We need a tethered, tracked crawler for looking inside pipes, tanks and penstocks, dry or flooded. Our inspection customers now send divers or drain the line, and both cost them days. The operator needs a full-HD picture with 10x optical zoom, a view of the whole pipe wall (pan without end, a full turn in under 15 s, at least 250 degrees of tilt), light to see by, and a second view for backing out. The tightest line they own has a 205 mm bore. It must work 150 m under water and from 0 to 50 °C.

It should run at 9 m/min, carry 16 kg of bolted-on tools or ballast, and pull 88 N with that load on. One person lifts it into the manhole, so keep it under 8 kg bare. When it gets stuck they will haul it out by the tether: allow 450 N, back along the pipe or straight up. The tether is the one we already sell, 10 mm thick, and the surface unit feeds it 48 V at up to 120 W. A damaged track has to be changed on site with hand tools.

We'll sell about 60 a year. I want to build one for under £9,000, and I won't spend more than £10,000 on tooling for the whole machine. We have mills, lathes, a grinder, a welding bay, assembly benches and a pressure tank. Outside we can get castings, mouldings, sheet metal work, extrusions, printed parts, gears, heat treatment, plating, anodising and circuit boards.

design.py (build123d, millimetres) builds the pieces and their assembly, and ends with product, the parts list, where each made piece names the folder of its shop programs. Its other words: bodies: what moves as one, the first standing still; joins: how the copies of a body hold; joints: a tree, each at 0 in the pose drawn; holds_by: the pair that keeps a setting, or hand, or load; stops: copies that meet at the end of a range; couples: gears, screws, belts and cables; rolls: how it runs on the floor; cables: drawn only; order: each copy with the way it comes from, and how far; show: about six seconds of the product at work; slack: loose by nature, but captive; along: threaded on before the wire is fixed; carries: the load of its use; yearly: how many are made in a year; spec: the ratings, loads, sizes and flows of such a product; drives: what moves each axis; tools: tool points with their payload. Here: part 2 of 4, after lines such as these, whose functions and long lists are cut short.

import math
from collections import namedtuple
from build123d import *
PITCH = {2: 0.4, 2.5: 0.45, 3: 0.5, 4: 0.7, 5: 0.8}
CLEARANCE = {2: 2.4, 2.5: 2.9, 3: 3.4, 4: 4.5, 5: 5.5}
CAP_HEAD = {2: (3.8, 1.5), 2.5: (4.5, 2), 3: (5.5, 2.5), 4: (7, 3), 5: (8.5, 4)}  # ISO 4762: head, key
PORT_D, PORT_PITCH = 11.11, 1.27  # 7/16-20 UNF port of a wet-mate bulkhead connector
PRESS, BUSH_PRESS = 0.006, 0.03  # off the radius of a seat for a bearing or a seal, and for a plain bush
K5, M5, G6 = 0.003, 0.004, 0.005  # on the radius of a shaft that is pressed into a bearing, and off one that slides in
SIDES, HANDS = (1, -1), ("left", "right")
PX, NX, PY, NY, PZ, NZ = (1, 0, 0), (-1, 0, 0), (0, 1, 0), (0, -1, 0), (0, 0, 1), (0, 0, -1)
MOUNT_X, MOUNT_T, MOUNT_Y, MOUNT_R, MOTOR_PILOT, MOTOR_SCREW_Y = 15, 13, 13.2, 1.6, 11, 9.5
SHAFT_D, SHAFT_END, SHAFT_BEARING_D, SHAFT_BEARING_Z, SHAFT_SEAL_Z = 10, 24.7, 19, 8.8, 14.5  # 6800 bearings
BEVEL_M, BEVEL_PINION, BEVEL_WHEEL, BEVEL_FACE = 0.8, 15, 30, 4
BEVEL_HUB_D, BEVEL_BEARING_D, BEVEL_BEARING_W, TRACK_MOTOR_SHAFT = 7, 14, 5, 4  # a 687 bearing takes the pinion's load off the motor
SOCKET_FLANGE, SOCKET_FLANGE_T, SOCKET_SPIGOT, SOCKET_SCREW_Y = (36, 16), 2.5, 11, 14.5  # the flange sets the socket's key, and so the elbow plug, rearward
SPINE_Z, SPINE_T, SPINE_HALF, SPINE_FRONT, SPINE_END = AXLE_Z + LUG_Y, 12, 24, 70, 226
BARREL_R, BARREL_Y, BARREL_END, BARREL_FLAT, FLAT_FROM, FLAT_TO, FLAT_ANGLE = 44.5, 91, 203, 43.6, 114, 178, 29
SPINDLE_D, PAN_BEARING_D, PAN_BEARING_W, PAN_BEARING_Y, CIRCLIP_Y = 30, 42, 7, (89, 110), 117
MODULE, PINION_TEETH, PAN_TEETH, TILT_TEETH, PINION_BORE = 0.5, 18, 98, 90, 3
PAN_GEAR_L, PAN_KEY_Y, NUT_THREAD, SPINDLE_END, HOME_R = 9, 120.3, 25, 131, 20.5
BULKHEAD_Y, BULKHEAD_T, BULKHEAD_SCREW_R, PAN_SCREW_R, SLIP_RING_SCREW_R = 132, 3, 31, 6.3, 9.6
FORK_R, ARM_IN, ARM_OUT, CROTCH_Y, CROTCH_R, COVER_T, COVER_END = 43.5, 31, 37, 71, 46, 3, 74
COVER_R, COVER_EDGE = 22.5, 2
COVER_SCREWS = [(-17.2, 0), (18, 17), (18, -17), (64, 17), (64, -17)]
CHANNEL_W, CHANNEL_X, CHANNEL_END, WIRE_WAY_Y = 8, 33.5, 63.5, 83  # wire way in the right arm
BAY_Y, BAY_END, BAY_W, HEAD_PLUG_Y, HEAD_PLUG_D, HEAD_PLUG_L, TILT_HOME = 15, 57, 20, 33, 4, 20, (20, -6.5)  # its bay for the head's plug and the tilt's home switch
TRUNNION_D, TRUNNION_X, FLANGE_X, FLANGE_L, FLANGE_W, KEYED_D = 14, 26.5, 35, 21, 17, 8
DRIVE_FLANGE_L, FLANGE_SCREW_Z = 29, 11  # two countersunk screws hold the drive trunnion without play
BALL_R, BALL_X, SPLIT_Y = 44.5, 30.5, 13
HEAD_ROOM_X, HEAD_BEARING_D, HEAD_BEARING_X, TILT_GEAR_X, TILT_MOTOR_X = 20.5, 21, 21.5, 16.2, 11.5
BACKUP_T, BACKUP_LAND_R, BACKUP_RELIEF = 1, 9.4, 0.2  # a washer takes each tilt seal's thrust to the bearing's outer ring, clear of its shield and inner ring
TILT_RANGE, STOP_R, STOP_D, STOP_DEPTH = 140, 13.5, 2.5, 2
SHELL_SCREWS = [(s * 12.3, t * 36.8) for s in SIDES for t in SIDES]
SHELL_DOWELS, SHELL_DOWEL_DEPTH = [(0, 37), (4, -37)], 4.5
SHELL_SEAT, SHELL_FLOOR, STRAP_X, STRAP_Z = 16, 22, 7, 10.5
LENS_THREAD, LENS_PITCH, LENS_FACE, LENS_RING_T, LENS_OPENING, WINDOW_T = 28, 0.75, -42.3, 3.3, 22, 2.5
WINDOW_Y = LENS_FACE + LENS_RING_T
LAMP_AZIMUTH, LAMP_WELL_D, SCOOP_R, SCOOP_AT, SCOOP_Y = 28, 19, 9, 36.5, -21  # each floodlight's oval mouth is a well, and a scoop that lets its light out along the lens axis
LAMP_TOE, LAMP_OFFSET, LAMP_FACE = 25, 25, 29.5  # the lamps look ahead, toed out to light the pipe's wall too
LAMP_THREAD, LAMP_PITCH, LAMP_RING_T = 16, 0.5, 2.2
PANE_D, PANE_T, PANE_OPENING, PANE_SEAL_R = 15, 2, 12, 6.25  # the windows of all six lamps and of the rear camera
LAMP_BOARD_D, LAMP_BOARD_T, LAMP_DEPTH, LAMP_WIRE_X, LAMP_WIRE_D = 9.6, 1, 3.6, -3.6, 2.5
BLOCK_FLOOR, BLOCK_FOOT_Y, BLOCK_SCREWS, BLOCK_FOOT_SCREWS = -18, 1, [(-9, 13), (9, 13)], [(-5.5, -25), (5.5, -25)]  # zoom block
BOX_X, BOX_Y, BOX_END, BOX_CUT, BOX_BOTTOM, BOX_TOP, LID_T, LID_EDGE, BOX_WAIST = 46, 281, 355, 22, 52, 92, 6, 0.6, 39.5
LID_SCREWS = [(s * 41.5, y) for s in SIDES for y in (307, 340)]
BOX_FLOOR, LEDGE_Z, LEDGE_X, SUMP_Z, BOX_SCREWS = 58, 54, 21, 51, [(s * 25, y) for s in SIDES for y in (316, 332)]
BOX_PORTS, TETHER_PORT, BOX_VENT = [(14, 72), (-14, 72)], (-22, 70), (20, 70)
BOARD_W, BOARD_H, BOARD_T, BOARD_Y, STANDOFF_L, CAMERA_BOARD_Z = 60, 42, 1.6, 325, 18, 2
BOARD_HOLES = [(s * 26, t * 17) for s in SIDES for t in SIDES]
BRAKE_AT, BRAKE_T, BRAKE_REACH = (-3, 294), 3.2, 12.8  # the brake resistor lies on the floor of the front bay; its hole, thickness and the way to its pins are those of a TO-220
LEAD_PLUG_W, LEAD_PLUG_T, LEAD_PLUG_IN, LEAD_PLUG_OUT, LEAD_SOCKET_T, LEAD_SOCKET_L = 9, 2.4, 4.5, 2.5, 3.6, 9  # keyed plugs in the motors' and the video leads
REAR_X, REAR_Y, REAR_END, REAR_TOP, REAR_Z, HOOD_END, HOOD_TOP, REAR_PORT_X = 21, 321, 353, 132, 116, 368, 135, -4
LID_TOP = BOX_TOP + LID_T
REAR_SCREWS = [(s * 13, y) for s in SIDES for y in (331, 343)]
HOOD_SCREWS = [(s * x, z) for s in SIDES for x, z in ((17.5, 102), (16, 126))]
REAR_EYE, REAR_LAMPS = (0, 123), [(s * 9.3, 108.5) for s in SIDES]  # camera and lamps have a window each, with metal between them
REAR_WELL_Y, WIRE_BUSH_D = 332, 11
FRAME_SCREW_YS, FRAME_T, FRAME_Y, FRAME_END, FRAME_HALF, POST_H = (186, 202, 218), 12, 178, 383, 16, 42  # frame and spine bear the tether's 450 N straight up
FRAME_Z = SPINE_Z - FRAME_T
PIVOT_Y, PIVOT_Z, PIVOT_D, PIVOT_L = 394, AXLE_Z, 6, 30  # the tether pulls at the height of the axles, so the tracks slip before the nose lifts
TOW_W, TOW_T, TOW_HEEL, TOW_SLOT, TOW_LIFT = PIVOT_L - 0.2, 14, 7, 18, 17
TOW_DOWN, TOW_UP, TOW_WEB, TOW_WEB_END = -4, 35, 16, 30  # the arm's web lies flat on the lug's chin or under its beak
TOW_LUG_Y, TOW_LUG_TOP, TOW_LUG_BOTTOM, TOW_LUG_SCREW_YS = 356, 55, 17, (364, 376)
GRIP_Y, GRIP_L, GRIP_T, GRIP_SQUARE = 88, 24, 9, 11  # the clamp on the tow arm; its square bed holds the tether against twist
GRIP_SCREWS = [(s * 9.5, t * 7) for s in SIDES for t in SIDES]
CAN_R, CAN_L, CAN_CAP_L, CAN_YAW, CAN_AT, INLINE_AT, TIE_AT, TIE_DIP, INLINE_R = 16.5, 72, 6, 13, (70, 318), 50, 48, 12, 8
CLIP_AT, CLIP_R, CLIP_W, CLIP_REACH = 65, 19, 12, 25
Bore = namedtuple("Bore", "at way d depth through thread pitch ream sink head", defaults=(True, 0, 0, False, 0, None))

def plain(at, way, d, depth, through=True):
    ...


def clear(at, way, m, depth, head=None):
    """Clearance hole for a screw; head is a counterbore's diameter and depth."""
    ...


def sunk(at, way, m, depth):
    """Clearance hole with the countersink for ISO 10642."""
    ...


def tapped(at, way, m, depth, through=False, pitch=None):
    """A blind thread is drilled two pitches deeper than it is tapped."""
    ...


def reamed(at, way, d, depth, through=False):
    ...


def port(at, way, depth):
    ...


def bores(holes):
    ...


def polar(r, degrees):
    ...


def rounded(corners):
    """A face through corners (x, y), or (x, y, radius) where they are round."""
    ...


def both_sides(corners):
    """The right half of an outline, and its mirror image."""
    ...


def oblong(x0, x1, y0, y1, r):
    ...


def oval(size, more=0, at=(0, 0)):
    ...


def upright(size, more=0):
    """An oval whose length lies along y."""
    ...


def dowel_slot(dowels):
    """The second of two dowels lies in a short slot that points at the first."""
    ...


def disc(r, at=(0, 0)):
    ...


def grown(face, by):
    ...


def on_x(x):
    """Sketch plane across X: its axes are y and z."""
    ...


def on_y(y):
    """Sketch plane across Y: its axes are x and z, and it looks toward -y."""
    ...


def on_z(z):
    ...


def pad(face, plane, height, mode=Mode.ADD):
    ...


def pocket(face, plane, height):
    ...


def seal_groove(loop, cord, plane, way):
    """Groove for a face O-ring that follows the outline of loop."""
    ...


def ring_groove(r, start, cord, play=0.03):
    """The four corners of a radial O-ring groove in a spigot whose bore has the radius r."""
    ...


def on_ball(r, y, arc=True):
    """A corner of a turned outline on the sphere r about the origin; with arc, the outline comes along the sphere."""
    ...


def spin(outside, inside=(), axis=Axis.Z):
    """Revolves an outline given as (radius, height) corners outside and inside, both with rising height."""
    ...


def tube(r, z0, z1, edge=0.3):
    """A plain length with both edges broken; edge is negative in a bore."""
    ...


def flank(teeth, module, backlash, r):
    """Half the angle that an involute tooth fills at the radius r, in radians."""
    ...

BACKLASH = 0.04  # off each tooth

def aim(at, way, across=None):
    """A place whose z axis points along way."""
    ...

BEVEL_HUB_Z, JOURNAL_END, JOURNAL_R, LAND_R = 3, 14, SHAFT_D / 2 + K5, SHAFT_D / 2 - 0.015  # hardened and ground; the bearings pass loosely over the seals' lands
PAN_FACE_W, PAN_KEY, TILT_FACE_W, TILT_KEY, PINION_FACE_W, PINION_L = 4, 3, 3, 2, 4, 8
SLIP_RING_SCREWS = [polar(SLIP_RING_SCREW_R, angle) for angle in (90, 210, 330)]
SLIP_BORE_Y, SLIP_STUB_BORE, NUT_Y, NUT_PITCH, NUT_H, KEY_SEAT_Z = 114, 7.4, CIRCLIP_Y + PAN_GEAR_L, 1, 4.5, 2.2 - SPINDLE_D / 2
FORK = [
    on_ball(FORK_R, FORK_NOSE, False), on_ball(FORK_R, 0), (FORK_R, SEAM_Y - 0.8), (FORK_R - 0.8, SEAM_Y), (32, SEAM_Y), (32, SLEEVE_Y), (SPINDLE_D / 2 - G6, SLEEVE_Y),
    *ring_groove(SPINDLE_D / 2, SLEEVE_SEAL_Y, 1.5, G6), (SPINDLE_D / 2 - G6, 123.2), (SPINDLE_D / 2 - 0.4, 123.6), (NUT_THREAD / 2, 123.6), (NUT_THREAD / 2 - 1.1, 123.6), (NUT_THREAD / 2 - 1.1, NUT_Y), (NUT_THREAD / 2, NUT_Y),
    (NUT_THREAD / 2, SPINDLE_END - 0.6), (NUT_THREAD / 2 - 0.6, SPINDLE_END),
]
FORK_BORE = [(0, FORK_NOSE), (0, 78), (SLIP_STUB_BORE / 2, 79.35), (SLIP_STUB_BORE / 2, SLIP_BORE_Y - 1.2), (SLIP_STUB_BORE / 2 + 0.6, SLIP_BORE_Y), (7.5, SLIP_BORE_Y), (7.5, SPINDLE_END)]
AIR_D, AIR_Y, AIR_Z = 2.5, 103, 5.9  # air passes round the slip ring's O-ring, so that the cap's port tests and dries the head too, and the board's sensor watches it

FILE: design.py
AIR_WAYS = [plain((0, SLIP_BORE_Y, AIR_Z), NY, AIR_D, SLIP_BORE_Y - AIR_Y, False), plain((0, AIR_Y, SPINDLE_D / 2), NZ, AIR_D + 0.5, SPINDLE_D / 2 - 2)]
WIRE_SPOT = Plane((-ARM_OUT, 62, 0), x_dir=PZ, z_dir=(-ARM_OUT, 62 - WIRE_WAY_Y, 0)).offset(-6.5)  # spot face from which the wire way slants to the axis
WIRE_SPOT_D, WIRE_WAY = 7, plain(tuple(WIRE_SPOT.origin), tuple(-WIRE_SPOT.z_dir), 5.5, 35.5)
FORK_HOLES = [
    *[tapped((s * ARM_OUT, y, z), (-s, 0, 0), 2.5, *((ARM_OUT - ARM_IN, True) if y < 50 else (5.7,))) for s in SIDES for y, z in COVER_SCREWS],
    Bore((-FLANGE_X, 0, 0), PX, TRUNNION_D, 2 * FLANGE_X, ream=True, sink=TRUNNION_D + 0.8),  # both trunnions in line, with a lead-in for the O-ring
    reamed((ARM_OUT, -STOP_R, 0), NX, STOP_D, ARM_OUT - ARM_IN, True),  # tilt stop pin
    *[tapped((FLANGE_X, 0, s * FLANGE_SCREW_Z), NX, 2.5, FLANGE_X - ARM_IN, True) for s in SIDES],
    WIRE_WAY,
]


def make_fork():
    crotch = CROTCH_Y - CROTCH_R
    with BuildPart() as fork:
        spin(FORK, FORK_BORE, Axis.Y)
        with BuildSketch(on_z(-BARREL_R)) as gap:  # the head swings here
            with Locations((0, crotch)):
                Circle(CROTCH_R)
            Rectangle(2 * ARM_IN, 4 * CROTCH_Y, mode=Mode.INTERSECT)
            Rectangle(2 * ARM_IN, 4 * crotch)
            fillet(gap.vertices().group_by(Axis.Y)[-1], 6.5)
        extrude(amount=2 * BARREL_R, mode=Mode.SUBTRACT)
        for s, flange in zip(SIDES, (upright((DRIVE_FLANGE_L, FLANGE_W), 0.1), oval((FLANGE_L, FLANGE_W), 0.03))):
            pocket(oblong(-50, 90, -40, 40, 1), on_x(s * ARM_OUT), s * 10)  # faces for the covers
            pocket(flange, on_x(s * FLANGE_X), s * 3)  # for the trunnions' flanges
        pocket(oblong(BAY_Y, BAY_END, -BAY_W / 2, BAY_W / 2, 3.2), on_x(-CHANNEL_X), -4)
        pocket(oblong(11, CHANNEL_END + CHANNEL_W / 2, -CHANNEL_W / 2, CHANNEL_W / 2, CHANNEL_W / 2), on_x(-CHANNEL_X), -4)  # wire channel
        pocket(oblong(0, 24, -CHANNEL_W / 2, CHANNEL_W / 2, 2.2), on_x(-FLANGE_X), -3)
        pocket(oblong(-PAN_KEY / 2, PAN_KEY / 2, PAN_KEY_Y - 3, PAN_KEY_Y + 3, PAN_KEY / 2), on_z(KEY_SEAT_Z), -3)  # key seat
        pocket(disc(WIRE_SPOT_D / 2), WIRE_SPOT, 10)
        bores([*FORK_HOLES, *AIR_WAYS])
    return fork.part


COVER_SEAL = oblong(-12.8, 70.7, -12.8, 12.8, 12.8)
COVER_HOLES = [sunk((y, z, COVER_T), NZ, 2.5, COVER_T) for y, z in COVER_SCREWS]


def make_arm_cover():
    with BuildPart() as cover:
        pad(rounded([(-COVER_R, -COVER_R, COVER_R), (COVER_END, -COVER_R, 4), (COVER_END, COVER_R, 4), (-COVER_R, COVER_R, COVER_R)]), on_z(0), COVER_T)
        fillet(cover.edges().group_by(Axis.Z)[-1], COVER_EDGE)
        seal_groove(COVER_SEAL, 1.5, on_z(0), 1)
        pocket(oblong(-CHANNEL_W / 2, CHANNEL_END + CHANNEL_W / 2, -CHANNEL_W / 2, CHANNEL_W / 2, CHANNEL_W / 2), on_z(0), 1.15)  # room for the wires
        bores(COVER_HOLES)
    return cover.part


TRUNNION_SEAL_X = 32.2
TRUNNION_SHANK = [(TRUNNION_D / 2 - 0.5, TRUNNION_X + 0.05), (TRUNNION_D / 2 - 0.03, TRUNNION_X + 0.8)]
TRUNNION_ROOT = 0.4  # no sharp corner for the quench to crack
DRIVE_FLANGE, WIRE_FLANGE = [[(TRUNNION_D / 2 - 0.03, FLANGE_X - TRUNNION_ROOT), (TRUNNION_D / 2 - 0.03 + TRUNNION_ROOT, FLANGE_X), (length / 2 + 0.2, FLANGE_X), (length / 2 + 0.2, ARM_OUT)] for length in (DRIVE_FLANGE_L, FLANGE_L)]
DRIVE_TRUNNION_HOLES = [sunk((0, s * FLANGE_SCREW_Z, ARM_OUT), NZ, 2.5, ARM_OUT - FLANGE_X) for s in SIDES]
KEYED_ROOT = [(KEYED_D / 2 - 0.01, TRUNNION_X + 0.05 - TRUNNION_ROOT), (KEYED_D / 2 - 0.01 + TRUNNION_ROOT, TRUNNION_X + 0.05)]
DRIVE_TRUNNION = [(KEYED_D / 2 - 0.4, TILT_GEAR_X), (KEYED_D / 2 - 0.01, TILT_GEAR_X + 0.4), *KEYED_ROOT, *TRUNNION_SHANK, *DRIVE_FLANGE]
WIRE_TRUNNION = [(5.6, HEAD_BEARING_X), (6 - G6, HEAD_BEARING_X + 0.4), (6 - G6, TRUNNION_X + 0.05), *TRUNNION_SHANK, *ring_groove(TRUNNION_D / 2, TRUNNION_SEAL_X, 1.5), *WIRE_FLANGE]
WIRE_TRUNNION_BORE = tube(4, HEAD_BEARING_X, ARM_OUT, -0.6)
TILT_KEY_X, TILT_KEY_SEAT, WIRE_SLOT_X = 21.4, KEYED_D / 2 - 1.2, FLANGE_X + 0.4


def make_drive_trunnion():  # hardened, and ground where seal and gear sit
    with BuildPart() as trunnion:
        spin(DRIVE_TRUNNION)
        pad(upright((DRIVE_FLANGE_L, FLANGE_W)), on_z(0), ARM_OUT, Mode.INTERSECT)
        pocket(oblong(-TILT_KEY / 2, TILT_KEY / 2, TILT_KEY_X - 4, TILT_KEY_X + 4, TILT_KEY / 2), on_x(TILT_KEY_SEAT), 2)
        bores(DRIVE_TRUNNION_HOLES)
    return trunnion.part


def make_wire_trunnion():  # hardened, and ground where seal and bearing sit
    with BuildPart() as trunnion:
        spin(WIRE_TRUNNION, WIRE_TRUNNION_BORE)
        pad(oval((FLANGE_L, FLANGE_W)), on_z(0), ARM_OUT, Mode.INTERSECT)
        pocket(oblong(0, FLANGE_L, -3, 3, 1), on_z(WIRE_SLOT_X), 2)  # the wires leave sideways
    return trunnion.part


BACKUP_BORE_R = TRUNNION_D / 2 + 0.1
SEAL_WASHER = [*tube(HEAD_BEARING_D / 2 - 0.03, 0, BACKUP_T, 0.2)[:2], (HEAD_BEARING_D / 2 - 0.03, BACKUP_T)]
SEAL_WASHER_BORE = [(BACKUP_LAND_R, 0), (BACKUP_LAND_R - BACKUP_RELIEF, BACKUP_RELIEF), (BACKUP_BORE_R, BACKUP_RELIEF), (BACKUP_BORE_R, BACKUP_T)]


def make_seal_washer():
    with BuildPart() as washer:
        spin(SEAL_WASHER, SEAL_WASHER_BORE)
    return washer.part


# ================================================================ camera head
LAMP_WAYS = [Vector(s * polar(1, LAMP_AZIMUTH)[1], 0, t * polar(1, LAMP_AZIMUTH)[0]) for t in SIDES for s in SIDES]  # two floodlights above the lens and two below


def lamp_plane(way):
    """Z is the lamp's axis, and X points away from the lens."""
    cos, sin = polar(1, LAMP_TOE)
    outward = way * cos - Vector(NY) * sin
    return Plane(outward * LAMP_OFFSET, x_dir=outward, z_dir=Vector(NY) * cos + way * sin)


LAMPS, SCOOPS = [lamp_plane(way) for way in LAMP_WAYS], [(SCOOP_AT * way.X, SCOOP_AT * way.Z) for way in LAMP_WAYS]
LAMP_LEDGE = LAMP_FACE - LAMP_RING_T - PANE_T
LAMP_FLOOR, LAMP_THREAD_END = LAMP_LEDGE - LAMP_DEPTH, LAMP_LEDGE + 2 * LAMP_PITCH
HEAD_SEAL = oblong(-27.3, 27.3, -31, 31, 11)
HEAD_FRONT = [on_ball(BALL_R, LENS_FACE + 0.4, False), on_ball(BALL_R, 0), on_ball(BALL_R, SPLIT_Y)]
HEAD_REAR = [on_ball(BALL_R, SPLIT_Y, False), on_ball(BALL_R, BALL_R)]
HEAD_ROOMS = [
    (BLOCK_FOOT_Y, -28.5, 25), (-8.5, -22, 25), (-10.5, -22, 23), (-12.5, -22, 22), (-15, -20.8, 20.8), (-20.5, -19, 19), (-23.6, -14, 14),
]  # floor, bottom and top of each step; they pass between the tilt gear and the lamps
LENS_SEAT_Y, LENS_ROOM_Y, LENS_SEAL_R, LENS_STOP = WINDOW_Y + WINDOW_T, -34.2, 11.25, 19


def lamp_seat(ledge):
    """Under a lamp's window: the groove of its O-ring and the pocket of its board."""
    seal_groove(disc(PANE_SEAL_R), 1, ledge, -1)
    pocket(disc(LAMP_BOARD_D / 2 + 0.1), ledge, -LAMP_DEPTH)


def lamp_wire_hole(ledge, depth):
    return plain(tuple(ledge.from_local_coords((LAMP_WIRE_X, 0, -LAMP_DEPTH))), tuple(-ledge.z_dir), LAMP_WIRE_D, depth)


BALL_NOSE, LENS_CORE, LENS_THREAD_END = HEAD_FRONT[0][1], 13.6, LENS_SEAT_Y - 1.3
HEAD_FRONT_BORE = [
    (LENS_THREAD / 2, BALL_NOSE), (LENS_THREAD / 2, LENS_THREAD_END), (LENS_CORE, LENS_THREAD_END), (LENS_CORE, LENS_SEAT_Y), (LENS_STOP / 2, LENS_SEAT_Y),
    (LENS_STOP / 2, LENS_ROOM_Y + 1), (0, LENS_ROOM_Y + 1), (0, SPLIT_Y),
]
HEAD_FRONT_HOLES = [
    *[tapped((x, SPLIT_Y, z), NY, 2.5, 6) for x, z in SHELL_SCREWS], *[reamed((x, SPLIT_Y, z), NY, 2, 6) for x, z in SHELL_DOWELS],
    *[tapped((x, BLOCK_FOOT_Y, z), NY, 2, 4.7) for x, z in BLOCK_FOOT_SCREWS], *[lamp_wire_hole(lamp.offset(LAMP_LEDGE), 8) for lamp in LAMPS],
]


def ball_sides():
    for s in SIDES:
        pocket(disc(BALL_R), on_x(s * BALL_X), s * BALL_R)


def make_head_front_shell():
    with BuildPart() as shell:
        spin(HEAD_FRONT, HEAD_FRONT_BORE, Axis.Y)
        ball_sides()
        for floor, bottom, top in HEAD_ROOMS:
            pocket(oblong(-HEAD_ROOM_X, HEAD_ROOM_X, bottom, top, 4.2), on_y(floor), floor - SPLIT_Y)
        for floor, _, top in HEAD_ROOMS[1:3]:  # the tilt gear and the lamps' wires reach lower
            for x0, x1 in ((-HEAD_ROOM_X, -8.5), (8.5, HEAD_ROOM_X)):
                pocket(oblong(x0, x1, -top, 0, 4.2), on_y(floor), floor - SPLIT_Y)
        pocket(disc(14), on_y(LENS_ROOM_Y), LENS_ROOM_Y)
        seal_groove(disc(LENS_SEAL_R), 1, on_y(LENS_SEAT_Y), -1)
        pocket(disc(9), on_x(-BALL_X), 2 * BALL_X)
        for s in SIDES:
            pocket(disc(HEAD_BEARING_D / 2 - PRESS), on_x(s * HEAD_BEARING_X), s * 10)
        with BuildSketch(on_x(BALL_X)):  # the stop pin's way
            SlotArc(Edge.make_three_point_arc(*[polar(STOP_R, 180 + s * (TILT_RANGE + 1)) for s in (-1, 0, 1)]), STOP_D + 0.3)
        extrude(amount=-STOP_DEPTH, mode=Mode.SUBTRACT)
        for lamp, scoop in zip(LAMPS, SCOOPS):
            for d, level in ((LAMP_WELL_D, LAMP_FACE), (LAMP_THREAD, LAMP_THREAD_END), (LAMP_THREAD - LAMP_PITCH, LAMP_LEDGE)):
                pocket(disc(d / 2), lamp.offset(level), BALL_R - level)
            pocket(disc(SCOOP_R, scoop), on_y(SCOOP_Y), BALL_R + SCOOP_Y)
            lamp_seat(lamp.offset(LAMP_LEDGE))
        bores(HEAD_FRONT_HOLES)
    return shell.part


BED_DEPTH, BED_CAN = 10, 8.4
SHELL_BOLTS = [clear((x, SHELL_SEAT, z), NY, 2.5, SHELL_SEAT - SPLIT_Y) for x, z in SHELL_SCREWS]
TILT_MAGNET_HOLE = plain((-BALL_X, *TILT_HOME), PX, 3.1, 2.4, False)  # the tilt's home magnet is sealed in here with epoxy
HEAD_REAR_HOLES = [*SHELL_BOLTS, TILT_MAGNET_HOLE, *[reamed((x, SPLIT_Y, z), PY, 2, SHELL_DOWEL_DEPTH) for x, z in SHELL_DOWELS[:1]], *[tapped((STRAP_X, SHELL_FLOOR, s * STRAP_Z), PY, 2, 5.5) for s in SIDES]]


def make_head_rear_shell():
    with BuildPart() as shell:
        spin(HEAD_REAR, axis=Axis.Y)
        ball_sides()
        pocket(oblong(-24.5, 24.5, -28, 28, 8.5), on_y(SPLIT_Y), SPLIT_Y - SHELL_FLOOR)
        pocket(oblong(-20, 20, -5, 5, 3.2), on_y(SHELL_FLOOR), -BED_DEPTH)  # the tilt motor's bed
        pocket(oblong(-20, TILT_MOTOR_X - 1, -6.05, 6.05, 3.2), on_y(SHELL_FLOOR), -BED_CAN)
        pocket(oblong(TILT_MOTOR_X - 9.05, TILT_MOTOR_X + 0.05, -7.7, 7.7, 1.6), on_y(SHELL_FLOOR), -BED_DEPTH)  # locates its gearbox
        pocket(oblong(-24.5, -11, -9, 9, 3.2), on_y(SHELL_FLOOR), -BED_DEPTH - 0.5)  # its encoder and wires
        pocket(oblong(TILT_MOTOR_X + 4, 23, -9, 9, 3.2), on_y(SHELL_FLOOR), -BED_DEPTH - 0.5)  # its pinion
        seal_groove(HEAD_SEAL, 1.5, on_y(SPLIT_Y), -1)
        for x, z in SHELL_SCREWS:  # notches for the screws' heads
            pocket(Rot(0, 0, math.degrees(math.atan2(z, x))) * oval((15, 5.4), at=(math.hypot(x, z) + 4.8, 0)), on_y(SHELL_SEAT), -20)
        pocket(dowel_slot(SHELL_DOWELS), on_y(SPLIT_Y), -SHELL_DOWEL_DEPTH)
        bores(HEAD_REAR_HOLES)
    return shell.part


RING_SLOT = 0.6
LENS_RING = tube(LENS_THREAD / 2, 0, LENS_RING_T, 0.45), [(LENS_OPENING / 2, 0), (LENS_OPENING / 2, LENS_RING_T - 0.8), (LENS_OPENING / 2 + 0.8, LENS_RING_T)]
LAMP_FLARE = 0.6
LAMP_RING = [*tube(LAMP_THREAD / 2, 0, LAMP_RING_T)[:2], (LAMP_THREAD / 2, LAMP_RING_T)], [(PANE_OPENING / 2, 0), (PANE_OPENING / 2, LAMP_RING_T - LAMP_FLARE), (PANE_OPENING / 2 + LAMP_FLARE, LAMP_RING_T)]


def window_ring(outline, d, thickness):
    with BuildPart() as ring:
        spin(*outline)
        with Locations((0, 0, thickness)):
            Box(d + 2, 1.5, 2 * RING_SLOT, mode=Mode.SUBTRACT)  # slots for a ring spanner
    return ring.part


def make_lens_ring():
    return window_ring(LENS_RING, LENS_THREAD, LENS_RING_T)


def make_lamp_ring():
    return window_ring(LAMP_RING, LAMP_THREAD, LAMP_RING_T)


BLOCK_BOLTS = [sunk((x, y, BLOCK_FLOOR - 3), PZ, 2, 3) for x, y in BLOCK_SCREWS]
BLOCK_FOOT_BOLTS = [clear((x, BLOCK_FOOT_Y + 4, z), NY, 2, 4) for x, z in BLOCK_FOOT_SCREWS]
BLOCK_BRACKET_HOLES = [*BLOCK_BOLTS, *BLOCK_FOOT_BOLTS]


def make_zoom_bracket():
    with BuildPart() as bracket:
        angle = [(BLOCK_FOOT_Y, -28), (BLOCK_FOOT_Y + 4, -28), (BLOCK_FOOT_Y + 4, BLOCK_FLOOR - 3), (19, BLOCK_FLOOR - 3), (19, BLOCK_FLOOR), (BLOCK_FOOT_Y, BLOCK_FLOOR)]
        pad(rounded(angle), on_x(-14.5), 29)
        bores(BLOCK_BRACKET_HOLES)
    return bracket.part


STRAP_T = 1.5
STRAP_HOLES = [Bore((s * STRAP_Z, 0, STRAP_T), NZ, CLEARANCE[2], STRAP_T) for s in SIDES]


def make_motor_strap():
    with BuildPart() as strap:
        pad(oblong(-14, 14, -4, 4, 2), on_z(0), STRAP_T)
        bores(STRAP_HOLES)
    return strap.part


# ================================================================ electronics housing and rear camera
BOX_OUTLINE = rounded(both_sides([
    (BOX_X - BOX_CUT, BOX_Y, 3), (BOX_X, BOX_Y + BOX_CUT, 3), (BOX_X, 312, 1), (BOX_WAIST, 312, 4.2), (BOX_WAIST, 335, 4.2), (BOX_X, 335, 1), (BOX_X, BOX_END, 11),
]))
BOX_ROOM = rounded(both_sides([(21.5, BOX_Y + 6, 5.2), (33, 298.5, 5.2), (33, BOX_END - 6, 5.2)]))
BOX_SEAL = grown(BOX_ROOM, 2.8)
BOX_SOCKETS = [*[port((x, BOX_Y, z), PY, 6) for x, z in BOX_PORTS], port((TETHER_PORT[0], BOX_END, TETHER_PORT[1]), NY, 6)]
BOX_VENT_HOLE = tapped((BOX_VENT[0], BOX_END, BOX_VENT[1]), NY, 5, 6, True)
BOX_STUDS = [tapped((x, BOARD_Y + y, LEDGE_Z), NZ, 3, 5.3) for x, y in BOARD_HOLES]
BRAKE_TAP = tapped((*BRAKE_AT, BOX_FLOOR), NZ, 3, 6)
BOX_WELL = oblong(-BOARD_W / 2 - 1.5, BOARD_W / 2 + 1.5, BOARD_Y - BOARD_H / 2 - 1.5, BOARD_Y + BOARD_H / 2 + 1.5, 4.2)  # the power board lies in it
BOX_FOOT = rounded(both_sides([(9, BOX_Y + 5, 4), (9, 299, 8.2), (35, 299, 7.7), (35, BOX_END - 4, 7.7)]))  # its tongue leads the brake resistor's heat on into the tow frame
BOX_FOOT_TAPS = [tapped((x, y, SPINE_Z), PZ, 4, 9.1) for x, y in BOX_SCREWS]  # they end under the well
BOX_HOLES = [*BOX_SOCKETS, BOX_VENT_HOLE, *BOX_STUDS, BRAKE_TAP, *BOX_FOOT_TAPS, *[tapped((x, y, BOX_TOP), NZ, 3, 8) for x, y in LID_SCREWS]]


def make_electronics_housing():
    with BuildPart() as housing:
        pad(BOX_OUTLINE, on_z(BOX_BOTTOM), BOX_TOP - BOX_BOTTOM)
        pad(BOX_FOOT, on_z(SPINE_Z), BOX_BOTTOM - SPINE_Z)
        pocket(BOX_ROOM, on_z(BOX_FLOOR), BOX_TOP)
        pocket(BOX_WELL, on_z(LEDGE_Z), BOX_TOP)
        pocket(oblong(-LEDGE_X, LEDGE_X, BOARD_Y - BOARD_H / 2 - 1, BOARD_Y + BOARD_H / 2 + 1, 8.2), on_z(SUMP_Z), BOX_TOP)  # for the board's pins
        seal_groove(BOX_SEAL, 1.5, on_z(BOX_TOP), -1)
        bores(BOX_HOLES)
    return housing.part


REAR_FOOT_SEAL = oblong(-18.3, 18.3, REAR_Y + 2.7, REAR_END - 2.7, 4)
LID_BOLTS = [clear((x, y, LID_TOP), NZ, 3, LID_T, (6, 1)) for x, y in LID_SCREWS]
REAR_BOLTS = [clear((x, y, BOX_TOP - 1), PZ, 3, LID_T + 1, (6, 3)) for x, y in REAR_SCREWS]
WIRE_BUSH_HOLE = Bore((0, REAR_WELL_Y, LID_TOP), NZ, WIRE_BUSH_D, LID_T + 1, head=(12.5, 1.1))  # the rear camera's foot keeps the bush in
LID_HOLES = [*LID_BOLTS, *REAR_BOLTS, WIRE_BUSH_HOLE]


def make_housing_lid():
    with BuildPart() as lid:
        pad(BOX_OUTLINE, on_z(BOX_TOP), LID_T)
        chamfer(lid.edges().group_by(Axis.Z)[-1], LID_EDGE)
        pad(grown(BOX_ROOM, -0.1), on_z(BOX_TOP), -1)  # spigot
        seal_groove(REAR_FOOT_SEAL, 1.5, on_z(LID_TOP), -1)
        bores(LID_HOLES)
    return lid.part


REAR_SOCKET = port((REAR_PORT_X, REAR_Y, REAR_Z), PY, 8.7)
REAR_CAMERA_D, REAR_CAMERA_L, REAR_WELL = 9.5, 11, 28.5
REAR_CAMERA_FLOOR = REAR_END - REAR_CAMERA_L - 0.2
REAR_LEDGES = [Plane((x, REAR_END, z), x_dir=(s, 0, 0), z_dir=PY) for s, (x, z) in zip(SIDES, REAR_LAMPS)]  # X points outward
REAR_BODY_HOLES = [
    REAR_SOCKET, *[tapped((x, y, LID_TOP), PZ, 3, 7) for x, y in REAR_SCREWS], *[tapped((x, REAR_END, z), NY, 2.5, 7) for x, z in HOOD_SCREWS],
    *[lamp_wire_hole(ledge, 13) for ledge in REAR_LEDGES], plain((REAR_EYE[0], REAR_CAMERA_FLOOR, REAR_EYE[1]), NY, 6.5, 5),
]


def make_rear_camera_body():
    with BuildPart() as body:
        pad(rounded(both_sides([(REAR_X, LID_TOP), (REAR_X, REAR_TOP, 1.5)])), on_y(REAR_END), REAR_END - REAR_Y)
        pocket(oblong(-10, 10, REAR_WELL_Y - 5.5, REAR_WELL_Y + 5.5, 3.2), on_z(LID_TOP), REAR_WELL)  # well for the wires
        pocket(disc(REAR_CAMERA_D / 2 + 0.05, REAR_EYE), on_y(REAR_END), REAR_END - REAR_CAMERA_FLOOR)
        seal_groove(disc(PANE_SEAL_R, REAR_EYE), 1, on_y(REAR_END), 1)
        for ledge in REAR_LEDGES:
            lamp_seat(ledge)
        bores(REAR_BODY_HOLES)
    return body.part


HOOD_WEB_Y, VISOR_T = REAR_END + PANE_T + 2, 3
HOOD_BOLTS = [clear((x, HOOD_WEB_Y, z), NY, 2.5, HOOD_WEB_Y - REAR_END) for x, z in HOOD_SCREWS]


def make_rear_camera_hood():
    with BuildPart() as hood:
        pad(oblong(-REAR_X, REAR_X, LID_TOP + 0.4, HOOD_TOP, 1.5), on_y(HOOD_END), HOOD_END - REAR_END)
        pocket(oblong(-2 * REAR_X, 2 * REAR_X, BOX_TOP, HOOD_TOP - VISOR_T, 1), on_y(HOOD_END), HOOD_END - HOOD_WEB_Y)  # open under the visor
        for eye in (REAR_EYE, *REAR_LAMPS):
            pocket(disc(PANE_D / 2 + 0.1, eye), on_y(REAR_END), -PANE_T)
            pocket(disc(PANE_OPENING / 2, eye), on_y(REAR_END), REAR_END - HOOD_WEB_Y)
        bores(HOOD_BOLTS)
    return hood.part


# ================================================================ towing gear and termination can
POST = Pos(*CAN_AT, SPINE_Z) * Rot(0, 0, CAN_YAW) * Pos(0, CLIP_AT, 0)  # under the can, Y rearward along it
CAN = POST * Pos(0, -CLIP_AT, POST_H + CLIP_R) * Rot(-90, 0, 0)  # Z runs rearward along the can, Y down
POST_SCREW_XS = (-15, 0)
CLIP_TAP = tapped((-CLIP_REACH, 0, POST_H), NZ, 5, 9.5)
POST_HOLES = [CLIP_TAP, *[tapped((x, 0, 0), PZ, 5, 9.5) for x in POST_SCREW_XS]]


def make_can_post():
    with BuildPart() as post:
        pad(oblong(-CLIP_REACH - 6, 6, -CLIP_W / 2, CLIP_W / 2, 4), on_z(0), POST_H)
        bores(POST_HOLES)
    return post.part


FRAME_BOLTS = [clear((0, y, FRAME_Z), PZ, 5, FRAME_T) for y in FRAME_SCREW_YS]
BOX_BOLTS = [clear((x, y, FRAME_Z), PZ, 4, FRAME_T) for x, y in BOX_SCREWS]
POST_BOLTS = [clear(tuple((POST * Pos(x, 0, -FRAME_T)).position), PZ, 5, FRAME_T) for x in POST_SCREW_XS]
TOW_LUG_BOLTS = [clear((0, y, FRAME_Z), PZ, 5, FRAME_T) for y in TOW_LUG_SCREW_YS]
FRAME_HOLES = [*FRAME_BOLTS, *BOX_BOLTS, *POST_BOLTS, *TOW_LUG_BOLTS]


def make_tow_frame():  # aluminium, to keep the tail light
    half = [(FRAME_HALF, FRAME_Y, 14), (FRAME_HALF, 292, 12), (32, 308, 6)]
    wing = [(32, 360, 12), *[(*tuple((POST * Pos(8, s * 8, 0)).position)[:2], 5) for s in (-1, 1)], (FRAME_HALF, FRAME_END, 12)]  # carries the can
    tail = [(-FRAME_HALF, FRAME_END, 4), (-FRAME_HALF, 358, 12), (-32, 342, 6)]
    with BuildPart() as frame:
        pad(rounded([*half, *wing, *tail, *both_sides(half)[len(half) :]]), on_z(FRAME_Z), FRAME_T)
        pocket(oblong(-15, 15, 308, 342, 8), on_z(FRAME_Z), FRAME_T)
        bores(FRAME_HOLES)
    return frame.part

TOW_LUG_W, TOW_HOOK_Y, TOW_THROAT, TOW_CHIN = TOW_SLOT - 0.2, PIVOT_Y - 7, 9.4, 22
TOW_LUG_HOLES = [plain((TOW_LUG_W / 2, PIVOT_Y, PIVOT_Z), NX, PIVOT_D + 0.1, TOW_LUG_W), *[tapped((0, y, TOW_LUG_TOP), NZ, 5, TOW_LUG_TOP - SPINE_Z, True) for y in TOW_LUG_SCREW_YS]]


def on_tow_arm(angle, along, side):
    """A point (y, z) of the arm's top or underside, when the arm stands at that angle."""
    return tuple((Pos(0, PIVOT_Y, PIVOT_Z) * Rot(angle, 0, 0) * Pos(0, along, side * TOW_T / 2)).position)[1:]


def make_tow_lug():  # it lies on the frame and hooks down round its end
    chin, beak = on_tow_arm(TOW_DOWN, TOW_CHIN, -1), on_tow_arm(TOW_UP, TOW_WEB_END, 1)
    jaws = [(chin[0], TOW_LUG_BOTTOM, 2), chin, (*on_tow_arm(TOW_DOWN, TOW_THROAT, -1), 3.2), (*on_tow_arm(TOW_UP, TOW_THROAT, 1), 3.2), beak, (beak[0], TOW_LUG_TOP, 1)]
    with BuildPart() as lug:
        pad(rounded([(TOW_LUG_Y, TOW_LUG_TOP, 3), (TOW_LUG_Y, SPINE_Z), (TOW_HOOK_Y, SPINE_Z, 3.2), (TOW_HOOK_Y, TOW_LUG_BOTTOM, 8), *jaws]), on_x(-TOW_LUG_W / 2), TOW_LUG_W)
        bores(TOW_LUG_HOLES)
    return lug.part


TOW_BED_Z = TOW_T / 2 - GRIP_SQUARE / 2
TOW_ARM_HOLES = [reamed((TOW_W / 2, 0, 0), NX, PIVOT_D, TOW_W, True), *[tapped((x, GRIP_Y + y, TOW_T / 2), NZ, 4, TOW_T, True) for x, y in GRIP_SCREWS]]


def grip_bed(y):
    return oblong(-GRIP_SQUARE / 2, GRIP_SQUARE / 2, y - GRIP_L / 2 - 2, y + GRIP_L / 2 + 2, 1)


def make_tow_arm():  # its origin lies on the pivot
    with BuildPart() as arm:
        pad(rounded(both_sides([(TOW_W / 2, -TOW_HEEL), (TOW_W / 2, GRIP_Y + GRIP_L / 2, 3)])), on_z(-TOW_T / 2), TOW_T)
        pocket(oblong(-TOW_SLOT / 2, TOW_SLOT / 2, -2 * TOW_HEEL, TOW_WEB, 4.2), on_z(-TOW_T / 2), TOW_T)
        pocket(oblong(-10, 10, TOW_WEB_END, GRIP_Y - GRIP_L / 2, 2.2), on_z(-TOW_T / 2), TOW_T)  # room for the boot's head, and the eye for a lowering rope
        pocket(grip_bed(GRIP_Y), on_z(TOW_BED_Z), TOW_T)
        bores(TOW_ARM_HOLES)
    return arm.part


GRIP_HOLES = [clear((x, y, GRIP_T), NZ, 4, GRIP_T) for x, y in GRIP_SCREWS]


def make_tether_clamp():
    with BuildPart() as clamp:
        pad(oblong(-TOW_W / 2, TOW_W / 2, -GRIP_L / 2, GRIP_L / 2, 3), on_z(0), GRIP_T)
        pocket(grip_bed(0), on_z(0), GRIP_SQUARE / 2)
        bores(GRIP_HOLES)
    return clamp.part


CAN_FLOOR, CAN_CORE, CAN_MOUTH, CAN_STEP, CAN_SEAL_Z, CAN_SCREW_Z = 6, 13, 13.5, 65, 61, 68.3  # the mouth is wider, so that the O-ring passes the screws' holes unhurt
CAN_BODY = [(9.5, 0), (CAN_R - 1, 6), (CAN_R, 8), (CAN_R, CAN_L - 0.4), (CAN_R - 0.4, CAN_L)]
CAN_BORE = [(0, 0), (0, CAN_FLOOR + 2), (CAN_CORE, CAN_FLOOR + 2), (CAN_CORE, CAN_STEP - 1.2), (CAN_MOUTH, CAN_STEP), (CAN_MOUTH, CAN_L - 0.4), (CAN_MOUTH + 0.4, CAN_L)]
CAN_SCREW_ANGLES, CAN_SCREW_SINK = (90, 210, 330), 0.3  # the cap is pushed in, and three screws hold it under the clip
CAN_BOLTS = [Bore((*polar(CAN_R, a), CAN_SCREW_Z), (*polar(-1, a), 0), CLEARANCE[2.5], 4, sink=5.7 + 2 * CAN_SCREW_SINK) for a in CAN_SCREW_ANGLES]
CAN_PORT = port((0, 0, 0), PZ, CAN_FLOOR + 2)
CAN_CAP_Z, CAN_END = 59, CAN_L + CAN_CAP_L
CAN_CAP = [
    (CAN_CORE - 0.6, CAN_CAP_Z), (CAN_CORE - 0.03, CAN_CAP_Z + 0.6), *ring_groove(CAN_CORE, CAN_SEAL_Z, 1.5), (CAN_CORE - 0.03, CAN_STEP - 0.5), (CAN_MOUTH - 0.03, CAN_STEP + 0.3),
    (CAN_MOUTH - 0.03, CAN_L), (CAN_R - 0.4, CAN_L), (CAN_R, CAN_L + 0.4), (CAN_R, CAN_END - 2), (CAN_R - 2, CAN_END),
]
CAN_CAP_FLOOR = CAN_END - 5
CAN_CAP_BORE = [(6, CAN_CAP_Z), (6, CAN_CAP_FLOOR), (0, CAN_CAP_FLOOR), (0, CAN_END)]
CAN_CAP_PORT = port((0, 0, CAN_END), NZ, CAN_END - CAN_CAP_FLOOR)
CAN_CAP_TAPS = [tapped((*polar(CAN_MOUTH, a), CAN_SCREW_Z), (*polar(-1, a), 0), 2.5, 4.2) for a in CAN_SCREW_ANGLES]


def make_termination_can():
    with BuildPart() as can:
        spin(CAN_BODY, CAN_BORE)
        bores([CAN_PORT, *CAN_BOLTS])
    return can.part


def make_can_cap():
    with BuildPart() as cap:
        spin(CAN_CAP, CAN_CAP_BORE)
        bores([CAN_CAP_PORT, *CAN_CAP_TAPS])
    return cap.part


# ================================================================ circuit boards
def main_board():
    with BuildPart() as board:
        pad(oblong(-BOARD_W / 2, BOARD_W / 2, -BOARD_H / 2, BOARD_H / 2, 3), on_z(0), BOARD_T)
        bores([plain((x, y, 0), PZ, 3.2, BOARD_T) for x, y in BOARD_HOLES])
    return board.part


def make_power_board():
    return main_board()


def make_drive_board():
    return main_board()


def make_camera_board():
    return main_board()


def make_lamp_board():
    r = LAMP_WIRE_D / 2
    with BuildPart() as board:
        pad(disc(LAMP_BOARD_D / 2), on_z(0), LAMP_BOARD_T)
        pocket(oblong(-LAMP_BOARD_D, LAMP_WIRE_X + r, -r, r, r), on_z(0), LAMP_BOARD_T)  # the wires come up here
    return board.part


# ================================================================ bought parts
def hexagon(across):
    return rounded([polar(across / math.sqrt(3), 60 * k) for k in range(6)])


def make_cap_screw(m, length):
    head, key = CAP_HEAD[m]
    with BuildPart() as screw:
        spin([(0.38 * m, -length), (m / 2, 0.12 * m - length), (m / 2, 0), (head / 2, 0), (head / 2, 0.9 * m), (head / 2 - 0.08 * m, m)])
        pocket(hexagon(key), on_z(m), -0.55 * m)
    return screw.part


def make_flat_screw(m, length):
    with BuildPart() as screw:
        spin([(0.4 * m, -length), (m / 2, 0.1 * m - length), (m / 2, -0.62 * m), (1.12 * m, 0)])
        pocket(hexagon(0.65 * m), on_z(0), -0.44 * m)
    return screw.part


def make_set_screw(m, length):
    with BuildPart() as screw:
        spin([(0.38 * m, -length), (m / 2, 0.12 * m - length), (m / 2, 0)])
        pocket(hexagon(m / 2), on_z(0), -0.5 * m)
    return screw.part


def make_sleeve(outer, inner, length, edge=0.2):
    """Dowels, magnets, round windows and the rings of bearings, standing on z = 0."""
    with BuildPart() as sleeve:
        spin(tube(outer / 2, 0, length, edge), [(inner / 2, 0), (inner / 2, length)])
    return sleeve.part


def make_inner_ring(bore, outer, width):
    return make_sleeve(bore + 0.32 * (outer - bore), bore, width, 0.05)


def make_outer_ring(bore, outer, width):
    return make_sleeve(outer, bore + 0.32 * (outer - bore) + 0.4, width, 0.3)


def make_lip_seal(bore, outer, width):
    """A short lip that the case backs; the open side, which faces the water, is at +z."""
    r, h = bore / 2, (outer - bore) / 2
    with BuildPart() as seal:
        section = [(0.08, 0), (0.93, 0), (1, 0.1), (1, 1), (0.75, 1), (0.72, 0.55), (0.28, 0.55), (0.22, 0.8), (0, 0.76), (0, 0.64), (0.08, 0.5)]
        revolve(Plane.XZ * rounded([(r + a * h, b * width) for a, b in section]), axis=Axis.Z)
    return seal.part


def make_o_ring(bore, cord):
    with BuildPart() as ring:
        Torus((bore + cord) / 2, cord / 2)
    return ring.part


def make_laid_o_ring(loop, cord):
    """An O-ring as it lies in a groove that isn't round."""
    path = loop.outer_wire()
    with BuildPart() as ring:
        sweep(Plane(path @ 0, z_dir=path % 0) * disc(cord / 2), path=path)
    return ring.part


def make_spring_pin(length):
    with BuildPart() as pin:
        spin(tube(1.5, -length / 2, length / 2), [(0.9, -length / 2), (0.9, length / 2)])
        with Locations((0, -1.5, 0)):
            Box(0.36, 3, length, mode=Mode.SUBTRACT)
    return pin.part


def make_slab(size, thickness):
    """Parallel keys."""
    with BuildPart() as slab:
        pad(oval(size), on_z(0), thickness)
    return slab.part


def make_flanged_bush():
    with BuildPart() as bush:
        spin([(5.6, -9), (6, -8.2), (6, 0), (9, 0), (9, 1)], [(5, -9), (5, 1)])
    return bush.part


def make_wire_bush():
    with BuildPart() as bush:
        spin([(5.1, -6.5), (WIRE_BUSH_D / 2 - 0.05, -6), (WIRE_BUSH_D / 2 - 0.05, 0), (6.15, 0), (6.15, 1)], tube(4.5, -6.5, 1, -0.3))
    return bush.part


def make_circlip():
    """Two turns of flat wire, without lugs, which would foul the pan gear's hub."""
    thickness = 1.75
    with BuildPart() as clip:
        spin([(22.25, 0), (22.25, thickness)], [(19, 0), (19, thickness)])
        for s, z in zip(SIDES, (0, thickness / 2)):  # where each turn ends
            pocket(rounded([(0, 0), (30, 0), polar(30, s * 20)]), on_z(z), thickness / 2)
    return clip.part


def make_lock_nut():
    with BuildPart() as nut:
        pad(hexagon(30), on_z(0), NUT_H)
        pocket(disc(NUT_THREAD / 2), on_z(0), NUT_H)
    return nut.part


NUT_AF, NUT_T, NUT_CROWN, WASHER_T = 8, 4.7, 6.2, 1  # ISO 7040 and ISO 7089, M5


def make_pivot_nut():
    with BuildPart() as nut:
        pad(hexagon(NUT_AF), on_z(0), NUT_T)
        spin([(3.75, NUT_T), (3.75, NUT_CROWN - 0.55), (3.2, NUT_CROWN)])
        pocket(disc(2.5), on_z(0), NUT_CROWN)
    return nut.part


PIVOT_NECK, PIVOT_TIP = 2.4, 9.5  # ISO 7379


def make_pivot_screw():
    """Its shoulder ends at z = 0."""
    r = PIVOT_D / 2 - 0.01
    with BuildPart() as screw:
        spin([(2, -PIVOT_TIP), (2.5, 0.5 - PIVOT_TIP), (2.5, -PIVOT_NECK), (1.93, -PIVOT_NECK), (1.93, 0), (r, 0), (r, PIVOT_L), (5, PIVOT_L), (5, PIVOT_L + 4.1), (4.6, PIVOT_L + 4.5)])
        pocket(hexagon(3), on_z(PIVOT_L + 4.5), -2.4)
    return screw.part


def make_standoff():
    with BuildPart() as standoff:
        pad(hexagon(5.5), on_z(0), STANDOFF_L)
        spin([(1.2, -6), (1.5, -5.7), (1.5, 0)])
        pocket(disc(1.5), on_z(STANDOFF_L), -6)
    return standoff.part


def make_port_screw():
    with BuildPart() as screw:
        spin([(1.9, -6), (2.5, -5.4), (2.5, 0), (4.75, 0), (4.75, 0.4), (4.3, 1.1), (3.2, 2.1), (1.9, 2.75)])
        pocket(hexagon(3), on_z(2.75), -1.6)
    return screw.part


SHAFT_FLAT = 0.5


def bevel_gear(teeth, mate, hub):
    """Straight bevel gear with the apex of its cone at the origin; hub gives the corners from the heel round to the toe."""
    cone = math.atan2(teeth, mate)
    pitch, back = Vector(BEVEL_M * teeth / 2, 0, BEVEL_M * mate / 2), Vector(math.cos(cone), 0, -math.sin(cone))
    toe, virtual = 1 - BEVEL_FACE / pitch.length, teeth / math.cos(cone)
    tip, root, virtual_r = pitch + back * BEVEL_M, pitch - back * 1.5 * BEVEL_M, BEVEL_M * virtual / 2
    gap = []
    for rise in (-1.25, -0.5, -0.25, 0, 0.3, 0.6, 0.9, 1.3):
        r = virtual_r + rise * BEVEL_M
        half = math.pi / virtual - flank(virtual, BEVEL_M, 1.5 * BACKLASH, r)
        gap.append((r * math.cos(half) - virtual_r, r * math.sin(half)))
    heel = [pitch + back * v + Vector(0, u, 0) for v, u in gap + [(v, -u) for v, u in reversed(gap)]]
    with BuildPart() as gear:
        revolve(Plane.XZ * rounded([*[(p.X, p.Z) for p in (root * toe, tip * toe, tip, root)], *hub]), axis=Axis.Z)
        with PolarLocations(0, teeth):
            add(Solid.make_loft([Wire.make_polygon([p * f for p in heel]) for f in (toe - 0.02, 1.03)], True), mode=Mode.SUBTRACT)
    return gear.part


def make_bevel_wheel():
    back = SHAFT_BEARING_Z
    with BuildPart() as wheel:
        add(bevel_gear(BEVEL_WHEEL, BEVEL_PINION, [(10.8, back - 0.4), (6.3, back - 0.4), (6.3, back), (SHAFT_D / 2, back), (SHAFT_D / 2, -BEVEL_HUB_Z), (7, -BEVEL_HUB_Z), (7, 5)]))
        bores([plain((0, 7, 0), NY, 3, 14)])
    return wheel.part


def make_bevel_pinion():
    hub, bore, end = BEVEL_HUB_D / 2 + M5, TRACK_MOTOR_SHAFT / 2 + 0.01, MOUNT_X + MOUNT_T - 3
    with BuildPart() as pinion:
        add(bevel_gear(BEVEL_PINION, BEVEL_WHEEL, [(4.5, 12.8), (4.5, MOUNT_X), (hub, MOUNT_X), (hub, end - 0.3), (hub - 0.3, end), (0, end), (0, 8.8)]))
        pocket((disc(bore) & oblong(-hub, bore - SHAFT_FLAT, -hub, hub, 0.1)), on_z(0), end)  # the flat carries the torque
    return pinion.part


LEAD_GRIP = 0.04  # the plug is so much thicker than its socket's mouth
LEAD_PLUG, LEAD_MOUTH = [
    rounded([(x * LEAD_PLUG_W / 2, y * t / 2) for x, y in ((-1, -1), (1, -1), (1, 0.3), (0.8, 1), (-1, 1))]) for t in (LEAD_PLUG_T + LEAD_GRIP, LEAD_PLUG_T)
]  # the cut corner is its key


def make_lead_plug():
    with BuildPart() as plug:
        pad(LEAD_PLUG, on_z(-LEAD_PLUG_IN), LEAD_PLUG_IN + LEAD_PLUG_OUT)
    return plug.part


def make_lead_socket():
    """Its mouth lies at z = 0."""
    with BuildPart() as socket:
        pad(oblong(-LEAD_PLUG_W / 2 - 0.6, LEAD_PLUG_W / 2 + 0.6, -LEAD_SOCKET_T / 2, LEAD_SOCKET_T / 2, 0.3), on_z(0), -LEAD_SOCKET_L)
        pocket(LEAD_MOUTH, on_z(0), -LEAD_PLUG_IN)
    return socket.part


BRAKE_BOLT = clear((0, 0, BRAKE_T), NZ, 3, BRAKE_T)


def make_brake_resistor():
    with BuildPart() as resistor:
        pad(oblong(BRAKE_REACH - 16, BRAKE_REACH, -5.2, 5.2, 0.5), on_z(0), BRAKE_T)
        bores([BRAKE_BOLT])
    return resistor.part


def motor_taps(reach, m, depth):
    return [Bore((s * reach, 0, 0), NZ, m, depth, True, depth, PITCH[m]) for s in SIDES]


TRACK_MOTOR_TAPS, PAN_MOTOR_TAPS = motor_taps(MOTOR_SCREW_Y, 2, 4), motor_taps(PAN_SCREW_R, 2, 4)
TRACK_MOTOR_L, PAN_MOTOR_L = 65, 51
MOTOR_SOCKET = aim((0, 3, -TRACK_MOTOR_L - LEAD_SOCKET_T / 2), PY, PX)  # on the encoder's end


def gear_motor(d, gearhead, length, boss, shaft, taps):
    """Gearhead, motor and encoder behind z = 0."""
    r = d / 2
    with BuildPart() as motor:
        spin([(r - 3, -length), (r - 3, 6 - length), (r - 0.5, 6 - length), (r, 6.5 - length), (r, -gearhead - 0.3), (r - 0.3, -gearhead), (r, 0.3 - gearhead), (r, -0.3), (r - 0.3, 0), (boss / 2, 0), (boss / 2, 1.5)])
        pocket(disc(shaft / 2 + 0.03), on_z(1.5), -7.5)
        bores(taps)
    return motor.part


def make_track_motor():
    with BuildPart() as motor:
        add(gear_motor(22, 26, TRACK_MOTOR_L, MOTOR_PILOT, TRACK_MOTOR_SHAFT, TRACK_MOTOR_TAPS))
        add(MOTOR_SOCKET * make_lead_socket())
    return motor.part


def make_pan_motor():
    return gear_motor(16, 22, PAN_MOTOR_L, 6, PINION_BORE, PAN_MOTOR_TAPS)


def make_tilt_motor():
    with BuildPart() as motor:
        pad(oblong(-5, 5, -6, 6, 0.5), on_z(0), -9)  # gearbox
        with BuildSketch(on_z(-9)):
            Circle(6)
            Rectangle(10, 13, mode=Mode.INTERSECT)
        extrude(amount=-15)
        pad(disc(2.5), on_z(-24), -2)
        pad(oblong(-5, 5, -6, 6, 1), on_z(-26), -1)  # encoder
        pad(disc(3.8), on_z(-27), -5)
        pocket(disc(PINION_BORE / 2 + 0.03), on_z(0), -6)
    return motor.part


def make_motor_shaft(d, length):
    """With a flat toward +X."""
    with BuildPart() as shaft:
        spin(tube(d / 2, -6, length, 0.2))
        pocket(oblong(d / 2 - SHAFT_FLAT, d, -d, d, 0.1), on_z(2), length)
    return shaft.part


SLIP_FLANGE_T, SLIP_BODY_L, SLIP_STUB_L = 2.4, 19, 9


def make_slip_ring_stator():
    with BuildPart() as stator:
        spin([(6.25, -SLIP_BODY_L), (6.25, 0), (12.5, 0), (12.5, SLIP_FLANGE_T), (5, SLIP_FLANGE_T), (5, 4)])
        pocket(disc(3.55), on_z(-SLIP_BODY_L), 12.05)
        pocket(disc(4.55), on_z(6.95 - SLIP_BODY_L), 5.1)
        bores([clear((x, -z, 0), PZ, 2, SLIP_FLANGE_T) for x, z in SLIP_RING_SCREWS])
    return stator.part


def make_slip_ring_rotor():
    end = -SLIP_BODY_L - SLIP_STUB_L
    with BuildPart() as rotor:
        spin([(3.1, end), (3.5, end + 0.4), (3.5, end + 1.5), (2.5, end + 1.5), (2.5, end + 3.5), (3.5, end + 3.5), (3.5, 7 - SLIP_BODY_L), (4.5, 7 - SLIP_BODY_L), (4.5, 12 - SLIP_BODY_L)])
    return rotor.part


def make_home_switch():
    with BuildPart() as switch:
        spin([(2.2, -7.5), (2.5, -7.2), (2.5, 0)])
        pad(hexagon(7), on_z(0), 3)
        pad(disc(2), on_z(3), 3)
    return switch.part


def make_tilt_switch():
    with BuildPart() as switch:
        pad(oblong(-1.5, 1.5, -2, 2, 0.3), on_z(0), 1.5)
    return switch.part


def make_head_connector():  # plug and socket, mated, as one piece
    r, joint = HEAD_PLUG_D / 2, HEAD_PLUG_L / 2
    with BuildPart() as pair:
        spin([*tube(r, 0, joint), *tube(r, joint, HEAD_PLUG_L)])
    return pair.part


BLOCK_TAPS = [Bore((x, y, BLOCK_FLOOR), PZ, 2, 4, True, 4, PITCH[2]) for x, y in BLOCK_SCREWS]


def make_zoom_block():
    with BuildPart() as block:
        pad(oblong(-15.5, 15.5, BLOCK_FLOOR, 16, 2), on_y(18), 38)
        spin([(9, -33), (10, -33.8), (12.5, -33.8), (13, -33.3), (13, -20)], axis=Axis.Y)  # lens
        pad(oblong(-9, 9, 6, 16, 1), on_z(16), 1.5)  # video socket
        bores(BLOCK_TAPS)
    return block.part


def make_rear_camera():
    with BuildPart() as camera:
        spin([(REAR_CAMERA_D / 2, 0), (REAR_CAMERA_D / 2, REAR_CAMERA_L - 2), (4, REAR_CAMERA_L - 2), (4, REAR_CAMERA_L - 0.4), (3.6, REAR_CAMERA_L)])
    return camera.part


MODEM_Z, MODEM_END, MODEM_WELL, MODEM_WELL_R = CAN_FLOOR + 2.1, CAN_CAP_Z - 0.1, 12, 11.3


def make_tether_modem():
    """A well at each end holds a socket and the slack of its lead."""
    front, rear = MODEM_Z + MODEM_WELL, MODEM_END - MODEM_WELL
    with BuildPart() as modem:
        spin(tube(CAN_CORE - 0.2, MODEM_Z, MODEM_END, 0.5), [(MODEM_WELL_R, MODEM_Z), (MODEM_WELL_R, front), (0, front), (0, rear), (MODEM_WELL_R, rear), (MODEM_WELL_R, MODEM_END)])
    return modem.part


SOCKET_NUT, SOCKET_NOSE, PLUG_L, GLAND_L = 4, 8, 22, 22


def socket_body(tail_d):
    with BuildPart() as body:
        spin([(4.8, -5.4), (tail_d / 2, -4.7), (tail_d / 2, 0), (6, 0), (6, SOCKET_NUT + SOCKET_NOSE - 0.6), (5.4, SOCKET_NUT + SOCKET_NOSE)])
        with BuildSketch(on_z(SOCKET_NUT + SOCKET_NOSE)):  # contacts and keyway
            with PolarLocations(2.8, 8):
                Circle(0.5)
            with Locations((4.6, 0)):
                Rectangle(1.2, 1.2)
        extrude(amount=-4, mode=Mode.SUBTRACT)
    return body.part


def make_socket():
    with BuildPart() as socket:
        add(socket_body(PORT_D))
        pad(hexagon(16), on_z(0), SOCKET_NUT)
    return socket.part


SOCKET_SINKS = [sunk((0, s * SOCKET_SCREW_Y, SOCKET_FLANGE_T), NZ, 2.5, SOCKET_FLANGE_T) for s in SIDES]


def make_track_socket():
    with BuildPart() as socket:
        add(socket_body(SOCKET_SPIGOT - 0.05))
        pad(upright(SOCKET_FLANGE), on_z(0), SOCKET_FLANGE_T)
        pad(disc(7), on_z(0), SOCKET_NUT)
        bores(SOCKET_SINKS)
    return socket.part


def plug_collar():
    spin([(8, 0), (8.5, 0.5), (8.5, 11.5), (8, 12)], [(6, 0), (6, SOCKET_NOSE + 1.5), (0, SOCKET_NOSE + 1.5), (0, 12)])
    with BuildSketch(mode=Mode.PRIVATE) as flutes:
        with PolarLocations(9.2, 12):
            Circle(1.1)
    extrude(flutes.sketch, amount=12, mode=Mode.SUBTRACT)


def make_plug():
    with BuildPart() as plug:
        plug_collar()
        spin([(7, 12), (7, 16), (5.5, PLUG_L)])
    return plug.part


ELBOW_Z, ELBOW_L = 19, 22


def make_elbow_plug():
    with BuildPart() as plug:
        plug_collar()
        spin([(6.5, 12), (6.5, ELBOW_Z + 5), (5, ELBOW_Z + 6.5)])
        pad(disc(5, (0, ELBOW_Z)), on_x(0), ELBOW_L)
    return plug.part


def make_penetrator():
    with BuildPart() as gland:
        spin([(4.8, -5.4), (PORT_D / 2, -4.7), (PORT_D / 2, 0), (6.5, 0), (6.5, 9), (5.2, GLAND_L)])
        pad(hexagon(14), on_z(0), 4)
    return gland.part


INLINE_L = 44


def make_inline_connector():  # plug and socket, mated, as one piece
    with BuildPart() as pair:
        spin([(4.5, -INLINE_L / 2), (6.3, -10), (6.3, -8.5), (INLINE_R - 0.6, -8.5), (INLINE_R, -7.9), (INLINE_R, 7.9), (INLINE_R - 0.6, 8.5), (5.3, 8.5), (5.3, INLINE_L / 2 - 4), (4.5, INLINE_L / 2)])
    return pair.part
